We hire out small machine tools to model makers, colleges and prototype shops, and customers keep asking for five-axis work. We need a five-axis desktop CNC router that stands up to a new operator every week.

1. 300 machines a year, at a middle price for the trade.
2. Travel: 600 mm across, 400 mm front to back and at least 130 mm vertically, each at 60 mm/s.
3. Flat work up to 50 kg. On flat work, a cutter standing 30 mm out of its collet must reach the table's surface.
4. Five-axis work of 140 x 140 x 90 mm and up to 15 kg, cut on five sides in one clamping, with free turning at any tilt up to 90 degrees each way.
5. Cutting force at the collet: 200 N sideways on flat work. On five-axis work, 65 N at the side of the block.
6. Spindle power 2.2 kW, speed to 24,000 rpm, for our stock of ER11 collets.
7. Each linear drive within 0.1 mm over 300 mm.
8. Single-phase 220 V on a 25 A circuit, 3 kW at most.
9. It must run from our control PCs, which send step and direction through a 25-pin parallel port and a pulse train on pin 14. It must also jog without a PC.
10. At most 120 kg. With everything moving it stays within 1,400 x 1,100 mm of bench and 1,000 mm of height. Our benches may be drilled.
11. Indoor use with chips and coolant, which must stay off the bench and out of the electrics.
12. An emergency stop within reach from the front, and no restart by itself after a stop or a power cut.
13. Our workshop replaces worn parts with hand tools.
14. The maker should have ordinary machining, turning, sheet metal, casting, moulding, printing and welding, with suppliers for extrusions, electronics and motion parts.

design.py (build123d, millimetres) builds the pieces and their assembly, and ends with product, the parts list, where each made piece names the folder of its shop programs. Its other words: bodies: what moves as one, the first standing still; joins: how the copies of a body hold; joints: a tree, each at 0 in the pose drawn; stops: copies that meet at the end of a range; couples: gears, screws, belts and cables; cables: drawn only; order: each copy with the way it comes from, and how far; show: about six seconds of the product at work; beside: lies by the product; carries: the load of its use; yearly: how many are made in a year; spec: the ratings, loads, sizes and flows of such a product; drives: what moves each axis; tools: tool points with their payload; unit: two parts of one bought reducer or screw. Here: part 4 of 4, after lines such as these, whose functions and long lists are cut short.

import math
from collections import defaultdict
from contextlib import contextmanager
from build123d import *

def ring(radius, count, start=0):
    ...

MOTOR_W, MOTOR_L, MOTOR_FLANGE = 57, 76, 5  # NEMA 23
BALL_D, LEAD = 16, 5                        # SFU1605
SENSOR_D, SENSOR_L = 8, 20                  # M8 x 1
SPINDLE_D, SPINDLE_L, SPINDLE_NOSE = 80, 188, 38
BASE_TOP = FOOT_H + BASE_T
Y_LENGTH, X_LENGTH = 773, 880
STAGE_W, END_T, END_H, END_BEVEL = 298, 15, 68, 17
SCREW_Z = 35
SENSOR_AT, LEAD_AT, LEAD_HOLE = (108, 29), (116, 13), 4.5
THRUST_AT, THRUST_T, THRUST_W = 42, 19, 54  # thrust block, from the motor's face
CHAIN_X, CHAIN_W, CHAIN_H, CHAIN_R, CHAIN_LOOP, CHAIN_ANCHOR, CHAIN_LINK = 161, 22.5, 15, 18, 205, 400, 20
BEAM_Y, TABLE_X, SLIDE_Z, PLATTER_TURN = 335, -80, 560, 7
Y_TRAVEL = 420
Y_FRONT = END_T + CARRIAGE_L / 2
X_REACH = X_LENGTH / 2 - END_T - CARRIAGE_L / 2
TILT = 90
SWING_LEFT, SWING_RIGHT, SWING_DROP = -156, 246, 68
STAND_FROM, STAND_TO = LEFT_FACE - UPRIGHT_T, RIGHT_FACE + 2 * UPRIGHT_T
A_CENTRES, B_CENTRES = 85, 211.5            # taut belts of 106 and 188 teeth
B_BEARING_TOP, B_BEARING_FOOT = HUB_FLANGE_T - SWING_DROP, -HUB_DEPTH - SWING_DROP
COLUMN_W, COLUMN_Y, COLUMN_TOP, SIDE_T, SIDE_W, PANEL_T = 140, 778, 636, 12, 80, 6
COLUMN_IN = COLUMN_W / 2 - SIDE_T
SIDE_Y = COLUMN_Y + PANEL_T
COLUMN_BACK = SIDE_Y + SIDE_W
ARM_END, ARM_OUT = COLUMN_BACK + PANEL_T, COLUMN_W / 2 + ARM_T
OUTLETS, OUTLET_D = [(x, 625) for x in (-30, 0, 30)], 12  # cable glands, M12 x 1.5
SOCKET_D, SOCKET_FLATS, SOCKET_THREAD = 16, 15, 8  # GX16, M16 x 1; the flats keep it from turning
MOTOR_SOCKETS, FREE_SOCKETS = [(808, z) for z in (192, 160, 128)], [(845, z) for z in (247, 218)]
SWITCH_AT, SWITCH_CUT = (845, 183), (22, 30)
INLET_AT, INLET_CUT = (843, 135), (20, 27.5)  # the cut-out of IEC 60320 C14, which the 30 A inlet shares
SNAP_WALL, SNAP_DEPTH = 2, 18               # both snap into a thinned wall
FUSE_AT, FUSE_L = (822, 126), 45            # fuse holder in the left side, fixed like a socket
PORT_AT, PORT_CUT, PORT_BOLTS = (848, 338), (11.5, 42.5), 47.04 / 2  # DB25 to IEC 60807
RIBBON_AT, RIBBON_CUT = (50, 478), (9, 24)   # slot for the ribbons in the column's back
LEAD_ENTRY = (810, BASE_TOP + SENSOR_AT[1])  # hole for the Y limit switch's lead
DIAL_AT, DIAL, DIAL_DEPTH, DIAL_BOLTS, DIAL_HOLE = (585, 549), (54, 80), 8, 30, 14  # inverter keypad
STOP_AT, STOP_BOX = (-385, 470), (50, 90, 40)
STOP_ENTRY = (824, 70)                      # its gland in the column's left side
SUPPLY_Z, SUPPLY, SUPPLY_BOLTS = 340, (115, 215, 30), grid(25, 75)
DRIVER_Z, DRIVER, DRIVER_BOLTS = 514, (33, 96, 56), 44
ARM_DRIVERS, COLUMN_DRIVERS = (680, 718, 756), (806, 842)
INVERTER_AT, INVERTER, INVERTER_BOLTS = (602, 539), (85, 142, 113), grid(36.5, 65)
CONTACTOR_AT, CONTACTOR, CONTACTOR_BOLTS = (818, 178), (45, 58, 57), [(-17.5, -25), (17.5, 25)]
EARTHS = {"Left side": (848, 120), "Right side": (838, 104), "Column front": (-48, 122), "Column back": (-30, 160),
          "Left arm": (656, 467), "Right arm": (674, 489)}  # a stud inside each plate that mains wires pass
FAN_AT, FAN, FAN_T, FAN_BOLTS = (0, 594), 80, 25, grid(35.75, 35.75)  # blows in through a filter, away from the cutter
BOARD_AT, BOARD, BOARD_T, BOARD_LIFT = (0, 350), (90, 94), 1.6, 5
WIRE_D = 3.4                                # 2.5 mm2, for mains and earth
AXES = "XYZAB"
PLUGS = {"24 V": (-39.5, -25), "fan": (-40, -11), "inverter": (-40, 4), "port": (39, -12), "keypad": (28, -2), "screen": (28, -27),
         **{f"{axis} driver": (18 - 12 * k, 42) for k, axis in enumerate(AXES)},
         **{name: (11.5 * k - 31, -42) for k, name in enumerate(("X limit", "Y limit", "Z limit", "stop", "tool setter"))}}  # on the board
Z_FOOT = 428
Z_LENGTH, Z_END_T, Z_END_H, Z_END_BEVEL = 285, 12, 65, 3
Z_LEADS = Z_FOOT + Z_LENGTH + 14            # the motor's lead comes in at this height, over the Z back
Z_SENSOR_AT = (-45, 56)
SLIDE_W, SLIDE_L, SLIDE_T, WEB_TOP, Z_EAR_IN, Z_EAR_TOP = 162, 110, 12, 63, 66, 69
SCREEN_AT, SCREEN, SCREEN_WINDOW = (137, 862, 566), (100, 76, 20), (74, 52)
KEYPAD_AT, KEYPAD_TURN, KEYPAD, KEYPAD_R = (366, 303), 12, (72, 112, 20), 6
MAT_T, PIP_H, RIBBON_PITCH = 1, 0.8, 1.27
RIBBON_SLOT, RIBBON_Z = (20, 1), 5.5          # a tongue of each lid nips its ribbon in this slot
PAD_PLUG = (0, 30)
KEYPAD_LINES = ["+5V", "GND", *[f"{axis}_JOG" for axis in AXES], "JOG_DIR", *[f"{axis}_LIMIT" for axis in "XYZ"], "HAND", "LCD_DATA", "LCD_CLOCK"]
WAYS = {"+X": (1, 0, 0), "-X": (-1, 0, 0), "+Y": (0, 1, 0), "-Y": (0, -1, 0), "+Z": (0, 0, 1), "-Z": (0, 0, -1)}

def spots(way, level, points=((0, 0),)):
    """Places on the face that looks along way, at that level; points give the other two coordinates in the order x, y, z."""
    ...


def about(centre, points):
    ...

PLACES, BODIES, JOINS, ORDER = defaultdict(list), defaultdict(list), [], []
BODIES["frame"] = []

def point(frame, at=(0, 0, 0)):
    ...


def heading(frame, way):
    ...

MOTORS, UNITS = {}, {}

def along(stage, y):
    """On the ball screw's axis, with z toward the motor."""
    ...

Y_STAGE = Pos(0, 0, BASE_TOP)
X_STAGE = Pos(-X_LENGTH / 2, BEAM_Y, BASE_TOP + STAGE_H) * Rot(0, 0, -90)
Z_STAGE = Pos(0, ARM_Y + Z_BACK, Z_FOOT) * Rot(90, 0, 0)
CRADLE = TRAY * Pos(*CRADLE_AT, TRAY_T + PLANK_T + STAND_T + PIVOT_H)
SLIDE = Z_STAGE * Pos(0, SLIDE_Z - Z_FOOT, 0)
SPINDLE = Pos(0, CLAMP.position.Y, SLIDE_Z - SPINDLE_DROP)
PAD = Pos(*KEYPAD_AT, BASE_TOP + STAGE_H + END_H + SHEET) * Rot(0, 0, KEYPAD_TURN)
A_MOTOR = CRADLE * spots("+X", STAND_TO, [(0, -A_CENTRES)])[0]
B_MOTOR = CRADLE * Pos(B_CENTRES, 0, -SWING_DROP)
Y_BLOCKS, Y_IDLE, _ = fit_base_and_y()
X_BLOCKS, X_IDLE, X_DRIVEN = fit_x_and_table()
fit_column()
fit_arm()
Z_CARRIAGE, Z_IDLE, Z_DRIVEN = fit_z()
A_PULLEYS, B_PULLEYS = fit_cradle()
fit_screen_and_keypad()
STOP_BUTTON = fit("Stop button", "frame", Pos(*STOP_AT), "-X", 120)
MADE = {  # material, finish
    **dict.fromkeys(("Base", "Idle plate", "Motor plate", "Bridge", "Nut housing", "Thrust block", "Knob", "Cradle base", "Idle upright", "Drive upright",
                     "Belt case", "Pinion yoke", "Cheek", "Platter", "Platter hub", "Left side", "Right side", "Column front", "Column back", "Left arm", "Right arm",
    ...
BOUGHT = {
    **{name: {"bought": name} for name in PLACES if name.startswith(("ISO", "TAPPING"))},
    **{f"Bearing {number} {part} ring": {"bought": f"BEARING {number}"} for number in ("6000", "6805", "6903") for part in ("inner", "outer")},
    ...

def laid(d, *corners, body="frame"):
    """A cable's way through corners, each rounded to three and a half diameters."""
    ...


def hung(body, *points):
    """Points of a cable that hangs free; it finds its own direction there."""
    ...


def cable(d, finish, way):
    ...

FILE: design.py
def on_board(name, height=7):
    return BOARD_AT[0] + PLUGS[name][0], round(COLUMN_BACK - BOARD_LIFT - BOARD_T - height, 1), BOARD_AT[1] + PLUGS[name][1]


def from_board(name, lane, height=7):
    """Leaves a plug on the board for a lane that far back."""
    x, y, z = on_board(name, height)
    return (x, y, z), (x, lane, z)


def on_supply(k):
    """Comes to a terminal of the supply, counted from the left, out of the lane behind it."""
    x, z = 9.5 * (k - 4), SUPPLY_Z + SUPPLY[1] / 2 - 8
    return (x, 821, z), (x, SIDE_Y + 12, z)


def on_contactor(z):
    return CONTACTOR[2] - COLUMN_IN, CONTACTOR_AT[0] + CONTACTOR[0] / 2 - 7, z


def from_contactor(z, lane):
    """A terminal at that height, and the corner in front of it."""
    return on_contactor(z), (lane, *on_contactor(z)[1:])


def on_driver(axis, z, lane):
    """A driver's terminal at that height, and the corner in front of it."""
    y = dict(zip("BAXZY", ARM_DRIVERS + COLUMN_DRIVERS))[axis] + 9.5
    return (DRIVER[2] - (COLUMN_IN if y > COLUMN_Y else COLUMN_W / 2), y, z), (lane, y, z)


def on_inverter(z, run=60):
    """Its terminals open toward the column."""
    x, y = INVERTER[2] - 4 - COLUMN_W / 2, INVERTER_AT[0] + INVERTER[0] / 2 - 2
    return (x, y, z), (x, y + run, z)


def wire(colour, *corners):
    return cable(WIRE_D, colour, laid(WIRE_D, *corners))


def mains():
    rear, (y, inlet), switch = COLUMN_W / 2 - SNAP_DEPTH, INLET_AT, SWITCH_AT[1]
    fuse, (fuse_y, fuse_z), live, neutral = FUSE_L - COLUMN_W / 2, FUSE_AT, y - 5, y + 5
    wires = [wire(LIVE, (rear, live, inlet + 7), (25, live, inlet + 7), (5, fuse_y + 2.5, fuse_z), (fuse, fuse_y + 2.5, fuse_z)),
             wire(LIVE, (fuse, fuse_y - 2.5, fuse_z), (12, fuse_y - 2.5, fuse_z), (36, live, switch - 9), (rear, live, switch - 9)),
             wire(NEUTRAL, (rear, neutral, inlet + 7), (38, neutral, inlet + 7), (38, neutral, switch - 9), (rear, neutral, switch - 9))]
    for k, (row, colour) in enumerate(((live, LIVE), (neutral, NEUTRAL))):
        lane, terminal = on_supply(k)
        wires += [wire(colour, (rear, row, switch + 10), (32, row, switch + 10), (lane[0], row, 245), (lane[0], lane[1], 280), lane, terminal),
                  wire(colour, (rear, row, switch + 5), (36, row, switch + 5), *from_contactor(165 + 4 * k, 14)[::-1])]
    return wires + [cable(8, GREY, laid(8, *from_contactor(189, 46), (46, 820, 260), (46, 820, 504), *on_inverter(504)[::-1]))]


def earths():
    """From the inlet to the stud in the left side, and from there to the supply, the column's plates and the inverter, whose earth terminal serves the arm and the spindle."""
    (y, z), wall, arm, rim = EARTHS["Left side"], COLUMN_IN - 1.8, COLUMN_W / 2 - 1.8, 5.2
    (front_x, front_z), (back_x, back_z), (right_y, right_z) = EARTHS["Column front"], EARTHS["Column back"], EARTHS["Right side"]
    (left_arm_y, left_arm_z), (right_arm_y, right_arm_z) = EARTHS["Left arm"], EARTHS["Right arm"]
    (lane, terminal), (inverter, front) = on_supply(2), on_inverter(494)
    return [wire(EARTH, *way) for way in (
        [(COLUMN_W / 2 - SNAP_DEPTH, INLET_AT[0], INLET_AT[1] - 7), (-20, INLET_AT[0], INLET_AT[1] - 7), (-30, y, 144), (-wall, y, 144), (-wall, y, z + rim)],
        [(-wall, y + 3.5, z + 4), (-wall, y + 3.5, lane[2]), (lane[0], y + 3.5, lane[2]), terminal],
        [(-wall, y - 3.5, z + 4), (-wall, y - 3.5, 456), (-wall, 800, 456), (front[0], 800, 456), (front[0], 800, front[2]), inverter],
        [(-wall, y, z - rim), (-wall, y, 101), (front_x, 815, 101), (front_x, SIDE_Y + 1.8, 101), (front_x, SIDE_Y + 1.8, front_z - rim)],
        [(-wall, y - rim, z), (-40, y - rim, z), (-20, right_y + rim, right_z), (wall, right_y + rim, right_z)],
        [(-wall, y + rim, z), (back_x, y + rim, z), (back_x, COLUMN_BACK - 1.8, 143), (back_x, COLUMN_BACK - 1.8, back_z - rim)],
        [*on_inverter(485, left_arm_y - inverter[1]), (-arm, left_arm_y, left_arm_z + rim)],
        [*on_inverter(right_arm_z, right_arm_y - rim - inverter[1]), (arm, right_arm_y - rim, right_arm_z)],
    )]


def stop_lead():
    """From the box, in bends on the bench, to the contactor; one core goes on to the board."""
    (x, y), (entry_y, entry_z), d = STOP_AT, STOP_ENTRY, 6.5
    start, floor, inside = y + STOP_BOX[1] / 2 + 14, d / 2 + 0.25, (-50, entry_y, entry_z)
    return [cable(d, RUBBER, laid(d, (x, start, 12), (x, start + 20, 12), (x, 620, floor), (-330, 650, floor), (-330, 400, floor), (-270, 400, floor),
                                  (-270, entry_y, floor), (-220, entry_y, floor), (-165, entry_y, entry_z), inside)),
            cable(3, GREY, laid(3, inside, (-37, entry_y, entry_z), (-37, 806, 110), (10, 806, 110), (10, 806, 179), *from_contactor(179, 12)[::-1])),
            cable(1.5, GREY, laid(1.5, inside, (-41, entry_y, entry_z), (-41, 802, 114), (4, 802, 114), (4, 802, 200), (3.5, 834, 240), *from_board("stop", 834)[::-1]))]


def low_voltage():
    chain = "YZXB"
    lane, terminal = on_supply(4)
    wires = [cable(5, RED, laid(5, terminal, lane, (lane[0], lane[1], 250), (26, 828, 210), *from_contactor(174, 26)[::-1])),
             cable(5, RED, laid(5, *from_contactor(184, 20), (12, 821, 250), (12, 821, 420), (16, 851.5, 460), *on_driver("Y", 498, 16)[::-1]))]
    for k, (a, b) in enumerate(zip(chain, chain[1:])):
        z = (504, 498)[k % 2]
        wires.append(cable(4, RED, laid(4, *on_driver(a, z, 13), *on_driver(b, z, 13)[::-1])))
    lane, terminal = on_supply(6)
    wires.append(cable(4, RED, laid(4, terminal, lane, (lane[0], lane[1], 510), *on_driver("A", 510, lane[0])[::-1])))
    lane, terminal = on_supply(3)
    return wires + [
        cable(3, RED, laid(3, terminal, lane, (lane[0], lane[1], 400), (-39.5, 826, 360), *from_board("24 V", 826, 13)[::-1])),
        *[cable(1.5, colour, laid(1.5, (x, y, z + side), (x, 838, z + side), (-46 - side, 838, 380), (-46 - side, 838, 455 + side), (26 - side, 858, 462 + side),
                                  (26 - side, 858, FAN_AT[1] - FAN / 2))) for side, colour in ((1.25, RED), (-1.25, "black plastic")) for x, y, z in [on_board("fan")]],
        cable(3, RED, laid(3, *from_board("fan", 833), (-40, 843, 280), (30, *FREE_SOCKETS[1]), (COLUMN_IN, *FREE_SOCKETS[1]))),
        cable(4, GREY, laid(4, (ARM_OUT - DIAL_DEPTH, *DIAL_AT), (INVERTER[2] - 8 - COLUMN_W / 2, *DIAL_AT))),
        cable(3, GREY, laid(3, *from_board("inverter", 830), (-34, 830, 410), (40, 830, 470), (40, 830, 560), *on_inverter(560)[::-1])),
        cable(1, RIBBON, laid(1, (COLUMN_IN - 2, *PORT_AT), (50, *PORT_AT), (50, 836, PORT_AT[1]), *from_board("port", 836, 14)[::-1])),
    ]


def step_signals():
    wires = []
    for axis, lane, z in zip(AXES, (24, 9, 9, 28, 32), (546, 546, 540, 546, 546)):
        plug, corner = from_board(f"{axis} driver", 838)
        terminal, front = on_driver(axis, z, lane)
        riser = max(front[1], 815.5)
        climb = [(lane, riser, z)] * (riser != front[1])
        wires.append(cable(3, GREY, laid(3, plug, corner, (corner[0], corner[1], 425), (lane, riser, 470), *climb, front, terminal)))
    return wires


def motor_leads():
    """Inside the column, to the three sockets and the Y motor."""
    wires = [cable(5, RUBBER, laid(5, *on_driver(axis, z, lane), (lane, 821, z), (lane, 821, 228), (lane, y, socket), (COLUMN_IN, y, socket)))
             for axis, z, lane, (y, socket) in zip("BAX", (526, 520, 514), (38, 31, 24), MOTOR_SOCKETS)]
    top = BASE_TOP + SCREW_Z + MOTOR_W / 2
    return wires + [cable(5, RUBBER, laid(5, *on_driver("Y", 520, 23), (23, 851.5, 460), (18, 828, 400), (18, 828, 250), (18, 812, 200), (18, 812, top))),
                    cable(3, GREY, laid(3, *from_board("X limit", 836), (-31, 836, 260), (40, 812, 215), (40, 812, MOTOR_SOCKETS[2][1]), (COLUMN_IN, 812, MOTOR_SOCKETS[2][1]))),
                    cable(3, GREY, laid(3, *from_board("tool setter", 836), (15, 845, FREE_SOCKETS[0][1]), (COLUMN_IN, *FREE_SOCKETS[0])))]


def over_the_arm():
    """Spindle, Z motor and Z limit switch, through the three outlets."""
    (left, z), (middle, _), (right, _) = OUTLETS
    plug, sensor = point(SPINDLE, (0, -4, SPINDLE_L + 58)), point(Z_STAGE, (Z_SENSOR_AT[0], Z_LENGTH - Z_END_T + 0.5 + SENSOR_L, Z_SENSOR_AT[1]))
    spindle = laid(7, *on_inverter(584), (42, 810, 584), (left, 810, z), (left, 750, z), (left - 3, 720, 650), (-45, 650, 634), (-58, 590, 626))
    return [
        cable(7, RUBBER, spindle + hung("frame", (-84, 530, 634), (-97, 486, 680), (-76, 455, 732)) + hung("head", (-34, 420, 744)) + [["head", plug, [0, 0, -1]]]),
        cable(5, RUBBER, laid(5, *on_driver("Z", 526, 20), (20, 815.5, 590), (middle, 815.5, z), (middle, 760, z), (middle, 700, 617), (middle, 600, 617), (middle, 565, Z_LEADS), (middle, 530.5, Z_LEADS))),
        cable(3, RUBBER, laid(3, *from_board("Z limit", 832), (-12, 826, 420), (right + 5, 827, 480), (right + 5, 827, 590), (right, 812, z), (right, 760, z), (12, 690, 616), (8, 590, 616),
                              (-30, 556, Z_LEADS - 26), (-33, 540, Z_LEADS + 8), (*sensor[:2], Z_LEADS + 8), sensor)),
    ]


def y_limit_lead():
    (x, z), (hole_x, hole_z), (y, _) = about((0, BASE_TOP), [SENSOR_AT, LEAD_AT]) + [LEAD_ENTRY]
    return cable(2.5, RUBBER, laid(2.5, (x, END_T - 0.5 - SENSOR_L, z), (x, -14.5, z), (hole_x, -14.5, hole_z), (hole_x, 40, hole_z), (x + 4, 120, 47), (x + 4, 700, 47), (x, 740, z), (x, y, z),
                                   (50, y, z), (50, y - 12, 110), (46, 800, 215), (-19.5, 832, 240), *from_board("Y limit", 832)[::-1]))


def to_the_table():
    """X through the drag chain; A and B in loops that are long enough for the whole table's travel."""
    plugs = [["frame", [COLUMN_W / 2 + 39, y, z], [1, 0, 0]] for y, z in MOTOR_SOCKETS]
    coupler = X_STAGE * spots("-X", -130, [(X_LENGTH + 22, -10)])[0]
    low, pivot = BASE_TOP + CHAIN_H / 2 + 0.5, point(CRADLE)
    side, sensor = point(X_STAGE, (-MOTOR_W / 2, X_LENGTH + 22, 21)), point(X_STAGE, (SENSOR_AT[0], X_LENGTH - END_T + 0.5 + SENSOR_L, SENSOR_AT[1]))
    r = CHAIN_R + 0.5
    bend = [["frame", [CHAIN_X, round(CHAIN_LOOP - r * s, 2), round(low + r - r * c, 2)], [0, round(-c, 3), round(s, 3)]] for c, s in ring(1, 8)[:5]]
    chain = [["frame", [CHAIN_X, y, low], [0, -1, 0]] for y in (700, CHAIN_ANCHOR)] + bend + [["saddle", [CHAIN_X, BEAM_Y + 8, low + 2 * r], [0, 1, 0]]]
    # The B motor's lead is threaded through the tilt shaft before its plug is soldered on
    motor = [["cradle", point(B_MOTOR, (MOTOR_W / 2, 0, SWING_DROP)), [1, 0, 0]], ["table", point(CRADLE, (STAND_TO + 2, 0, 0)), [1, 0, 0]]]

    def loop(k):
        return (hung("table", (198, 402 + 14 * k, 276), (224, 424 + 10 * k, 263), (241, 444 + 8 * k, 212)) + hung("saddle", (268 - 7 * k, 484, 188))
                + hung("frame", (272 - 7 * k, 540, 125), (225 - 7 * k, 610, 52), (174 - 2 * k, 705, 40 + 6 * k), (172 - 2 * k, 795, 41 + 6 * k), (205 - 12 * k, 850, 62),
                       (215 - 18 * k, 835, 125 - 20 * k), (168 - 8 * k, 812, 178 - 30 * k))
                + [[*plugs[k][:2], [-1, 0, 0]]])

    return [
        cable(6, RUBBER, [plugs[2]] + hung("frame", (150, 806, 112), (170, 780, 62)) + chain
              + hung("saddle", (185, 392, 92), (260, 440, 108), (350, 515, 108), (410, 572, 114), (462, 578, 116), (474, 536, 106)) + [["saddle", point(coupler, (0, 0, 30)), [0, -1, 0]]]),
        cable(SOCKET_D, "chrome", [["saddle", point(coupler, (0, 0, z)), [0, -1, 0]] for z in (30, -30)]),
        cable(6, RUBBER, [["saddle", point(coupler, (0, 0, -30)), [0, -1, 0]], ["saddle", side, [0, -1, 0]]]),
        cable(3, RUBBER, laid(3, sensor, (458, *sensor[1:]), (456, 250, 130), body="saddle") + hung("saddle", (452, 290, 119), (452, 345, 115), (455, 390, 106)) + [["saddle", point(coupler, (0, -3, -30)), [0, 1, 0]]]),
        cable(5, RUBBER, motor + hung("table", (146, pivot[1] + 6, pivot[2] - 8), (168, pivot[1] + 27, pivot[2] - 42)) + loop(0)),
        cable(5, RUBBER, [["table", point(CRADLE, (STAND_TO + 14, MOTOR_W / 2, -A_CENTRES + 10)), [0, 1, 0]]] + hung("table", (160, 408, 275)) + loop(1)),
    ]


def ribbon(cores, *stations):
    """A flat cable core by core; each station is a body, a point, the way ahead and the way across."""
    return [cable(RIBBON_PITCH, RIBBON, [[body, [round(v, 2) for v in Vector(*at) + Vector(*across).normalized() * RIBBON_PITCH * (k - (cores - 1) / 2)], ahead]
                                         for body, at, ahead, across in stations]) for k in range(cores)]


def ribbons():
    def through_wall(name, side):
        (x, y, z), (slot, level), up = on_board(name, 14), RIBBON_AT, (0, 0, 1)
        slot += side
        return [("frame", (x, y, z), [0, -1, 0], up), ("frame", (x + 12, y - 10, z + 14), None, (0, -0.5, 1)), ("frame", (slot + 2, y - 6, level - 80), list(up), (0, -1, 0)),
                ("frame", (slot, COLUMN_BACK - 2, level), [0, 1, 0], up), ("frame", (slot, ARM_END + 1, level), [0, 1, 0], up), ("frame", (ARM_OUT - 8, ARM_END + 9 - side, level), [1, 0, 0], up)]

    ahead, across, x = heading(PAD, "-Y"), heading(PAD, "+X"), SCREEN_AT[0] - 8
    keypad = ribbon(len(KEYPAD_LINES), *through_wall("keypad", 1.5), ("frame", (106, 866, 470), None, (1, 0.6, 0.8)), ("frame", (120, 846, 330), None, (1, 1.2, 0)),
                    ("frame", (140, 770, 200), None, (1, 0.6, 0)), ("frame", (235, 680, 95), None, (1, 0.6, 0)), ("keypad", (318, 525, 170), None, across),
                    *[("keypad", point(PAD, (0, y, z)), ahead, across) for y, z in ((160, 1.5), (80, 1.5), (KEYPAD[1] / 2 + 1, RIBBON_Z), (KEYPAD[1] / 2 - 4, RIBBON_Z), (PAD_PLUG[1] + 11, 9.4))])
    screen = ribbon(10, *through_wall("screen", -1.5), ("frame", (114, 874, 486), None, (-1, 0, 1)),
                    *[("frame", (x, SCREEN_AT[1] - RIBBON_Z, z), [0, 0, 1], (-1, 0, 0)) for z in (524, 534)], ("frame", (x, 853, 546), [0, -0.6, 0.8], (-1, 0, 0)))
    return keypad + screen


# Rails
#   220 V, 21 A at the spindle's full 2.2 kW (2.7 kW into the inverter at a power factor of 0.65, and 2 A for the supply): 30 A inlet, 25 A fuse in the live core,
#     two-pole switch, then the supply, and through two poles of the contactor the inverter; 2.5 mm2.
#   Earth: inlet, the left side's stud, and from it the supply, the inverter and a stud in each of the six plates of column and arm; the spindle has a core
#     in its cable. Base, cap, Z back and the arm's panels are bonded by their screws, on seats that are left bare.
#   24 V, 14.6 A: from the supply. The board takes 0.6 A directly, and the five drivers 9 A at most: X, Y, Z and B through the contactor's third pole, A directly.
#     Z's brake takes 0.4 A from the supply terminals of Z's driver.
#   5 V, 0.5 A: from the converter on the board, for its logic, the drivers' inputs, the keypad and the screen.
# Loads
#   X motor, 3 A: third driver in the arm, lowest socket, drag chain. The X limit switch shares that cable, and goes to the board's X input.
#   Y motor, 3 A: rear driver in the column, straight down. Y limit switch: along the Y bed's floor to the board's Y input.
#   Z motor, 3 A, with its brake in the same lead: front driver in the column, middle outlet. Z limit switch: right outlet, to the board's Z input.
#   A motor, 3 A: second driver in the arm, middle socket. B motor, 3 A: first driver in the arm, top socket, through the hollow tilt shaft.
#   Spindle, 8 A: inverter, left outlet, with its earth core. The inverter takes run and speed from the board, and has its own keypad.
#   Stop button: one contact, in line with the start button and the holding contact across that, feeds the contactor's coil; so the stop, or a break in the mains,
#     cuts inverter and drivers until start is pressed. The other passes the switched 24 V to the board, which without it blocks all steps and the spindle.
#     A's driver keeps its current and gets no steps, so that the cradle stands while the cutter runs down.
#   Port and keypad: the port commands axes and spindle only while the CNC program sends its pulse train on pin 14; otherwise the keypad jogs the axes.
#     Both get the three limit switches, home on them at 5 mm/s, and keep the far ends and the full feed within limits counted from there.
#   Fan, 0.17 A: the board's fan plug. Tool setter: upper signal socket. The lower one gives the fan plug's fused 24 V to the water pump's relay.
#   Pump and hoses stand outside the machine, and go to the two fittings on the spindle.
#   Keypad and screen: ribbons. There are no encoders, and only Z has a brake.
RUBBER, GREY, RED, RIBBON = "black rubber", "grey plastic", "red plastic", "#c9ccd6 plastic"
LIVE, NEUTRAL, EARTH = "brown plastic", "blue plastic", "#8fb51c plastic"
CABLES = [*mains(), *earths(), *stop_lead(), *low_voltage(), *step_signals(), *motor_leads(), *over_the_arm(), y_limit_lead(), *to_the_table(), *ribbons()]

TURNS_PER_MM = 360 / LEAD
FEED = {"rated": 1000, "peak": 2000, "speed": 67}       # N and mm/s: 1.8 N m holding, half of it running, on a lead of 5
ROTARY = {"rated": 5.1, "peak": 10, "speed": 1080}      # N m and degrees/s: the same motor at 6:1, less 5% in the belt; the top speed is reached only without load
Y_RANGE = [Y_FRONT - BEAM_Y, Y_FRONT + Y_TRAVEL - BEAM_Y]
X_RANGE = [-X_REACH - TABLE_X, X_REACH - TABLE_X]
Z_RANGE = [Z_FOOT + Z_END_T + SLIDE_L / 2 - SLIDE_Z, Z_FOOT + Z_LENGTH - Z_END_T - SLIDE_L / 2 - SLIDE_Z]
UNDER = [s - c for s, c in zip(point(SPINDLE), point(CRADLE))]  # X and Y that bring the platter under the spindle


def joint(name, kind, on, moves, at, axis, **more):
    return {"name": name, "type": kind, "on": on, "moves": moves, "at": point(at), "axis": list(WAYS[axis]), **more}


product = {
    "name": "6040 five-axis column router",
    "yearly": 300,
    "pieces": {**{name: {"folder": name.lower().replace(" ", "_"), "material": material, "finish": finish} for name, (material, finish) in MADE.items()}, **BOUGHT},
    "bodies": dict(BODIES),
    "joins": JOINS,
    "joints": [
        joint("Y", "slide", "frame", "saddle", along(Y_STAGE, BEAM_Y), "+Y", range=Y_RANGE),
        joint("X", "slide", "saddle", "table", along(X_STAGE, X_LENGTH / 2 + TABLE_X), "+X", range=X_RANGE),
        joint("A", "hinge", "table", "cradle", CRADLE, "+X", range=[-TILT, TILT]),
        joint("B", "hinge", "cradle", "platter", CRADLE * Pos(0, 0, B_BEARING_TOP), "+Z"),
        joint("Z", "slide", "frame", "head", along(SLIDE, 0), "+Z", range=Z_RANGE),
        joint("spindle", "hinge", "head", "spindle", SPINDLE, "+Z"),
        joint("Y screw", "hinge", "frame", "Y screw", along(Y_STAGE, Y_LENGTH - THRUST_AT), "+Y"),
        joint("X screw", "hinge", "saddle", "X screw", along(X_STAGE, X_LENGTH - THRUST_AT), "+X"),
        joint("Z screw", "hinge", "frame", "Z screw", along(Z_STAGE, Z_LENGTH - THRUST_AT), "+Z"),
        joint("A motor", "hinge", "table", "A motor", A_MOTOR, "+X"),
        joint("B motor", "hinge", "cradle", "B motor", B_MOTOR, "+Z"),
        joint("keypad", "slide", "saddle", "keypad", PAD, "+Z", range=[0, 300], loose=True),  # lies on the X cover, and is taken up before X runs to the right
    ],
    "stops": [
        {"joint": "Y", "at": Y_RANGE[0], "between": [Y_BLOCKS[2], Y_IDLE]}, {"joint": "Y", "at": Y_RANGE[1], "between": [Y_BLOCKS[0], "Stop post-2"]},
        {"joint": "X", "at": X_RANGE[0], "between": [X_BLOCKS[2], X_IDLE]}, {"joint": "X", "at": X_RANGE[1], "between": [X_BLOCKS[0], X_DRIVEN]},
        {"joint": "Z", "at": Z_RANGE[0], "between": [Z_CARRIAGE, Z_IDLE]}, {"joint": "Z", "at": Z_RANGE[1], "between": [Z_CARRIAGE, Z_DRIVEN]},
    ],
    "couples": [
        *[{"follows": f"{axis} screw", "drive": axis, "ratio": -TURNS_PER_MM, "between": UNITS[axis][::-1], "unit": True} for axis in "XYZ"],
        {"follows": "A motor", "drive": "A", "between": A_PULLEYS, "belt": "A belt-1"},
        {"follows": "B motor", "drive": "B", "between": B_PULLEYS, "belt": "B belt-1"},
    ],
    # With the drivers off, Z's brake holds the head's 0.06 N m on the screw; the motor's detent and the seals' drag, about 0.1 N m, are only an estimate
    "drives": [
        *[{"joint": axis, "by": MOTORS[axis], **FEED} for axis in "XYZ"],
        *[{"joint": axis, "by": MOTORS[axis], **ROTARY} for axis in "AB"],
        {"joint": "spindle", "by": MOTORS["spindle"], "rated": 0.88, "peak": 1.3, "speed": 144000},
    ],

    # The platter's 15 kg are a steel block of 155 x 155 x 80, whose middle is at the pivot; stock with its middle 14 off the pivot takes all of A's running torque
    "tools": [{"on": "Platter-1", "at": point(CRADLE), "payload_kg": 15},
              {"on": "Collet nut-1", "at": point(SPINDLE, (0, 0, -SPINDLE_NOSE)), "payload_kg": 0.1}],
    "cables": CABLES,
    "order": ORDER,  # "wound": an endless belt is slipped over its pulley by hand
    # Free on its feet, the machine bears 25 kg on the middle of the table over the whole X travel; for the rated 50 kg it is bolted down at its four anchors
    "beside": [STOP_BUTTON],
    "carries": [{"on": ["Middle plank-1", "Outer plank-1", "Outer plank-2"], "newtons": 490}, {"on": ["Platter-1"], "newtons": 147}],
    "show": [
        {"move": {"keypad": 230, "Z": 30}, "seconds": 0.6},
        {"move": {"X": UNDER[0], "Y": UNDER[1], "spindle": 720}, "seconds": 0.9},
        {"move": {"Z": -60, "B": 90, "spindle": 1440}, "seconds": 0.8},
        {"move": {"B": 240, "A": TILT, "Z": -10, "spindle": 2520}, "seconds": 1.1},
        {"move": {"B": 360, "A": -TILT, "Z": 5, "X": UNDER[0] - 30, "Y": UNDER[1] + 10, "spindle": 3600}, "seconds": 1.5},
        {"move": {"A": 0, "Z": 60, "X": -100, "Y": -110, "spindle": 4320}, "seconds": 1.1},
        {"move": {"Z": 0, "X": 0, "Y": 0, "keypad": 0}, "seconds": 0.8},
    ],
    "spec": {"grams": 103400, "volts": 220, "watts": 3000,
             "loads": [{"on": "Collet nut-1", "newtons": 200, "way": [1, 0, 0]}, {"on": "Collet nut-1", "newtons": 200, "way": [0, 1, 0]}]},
}
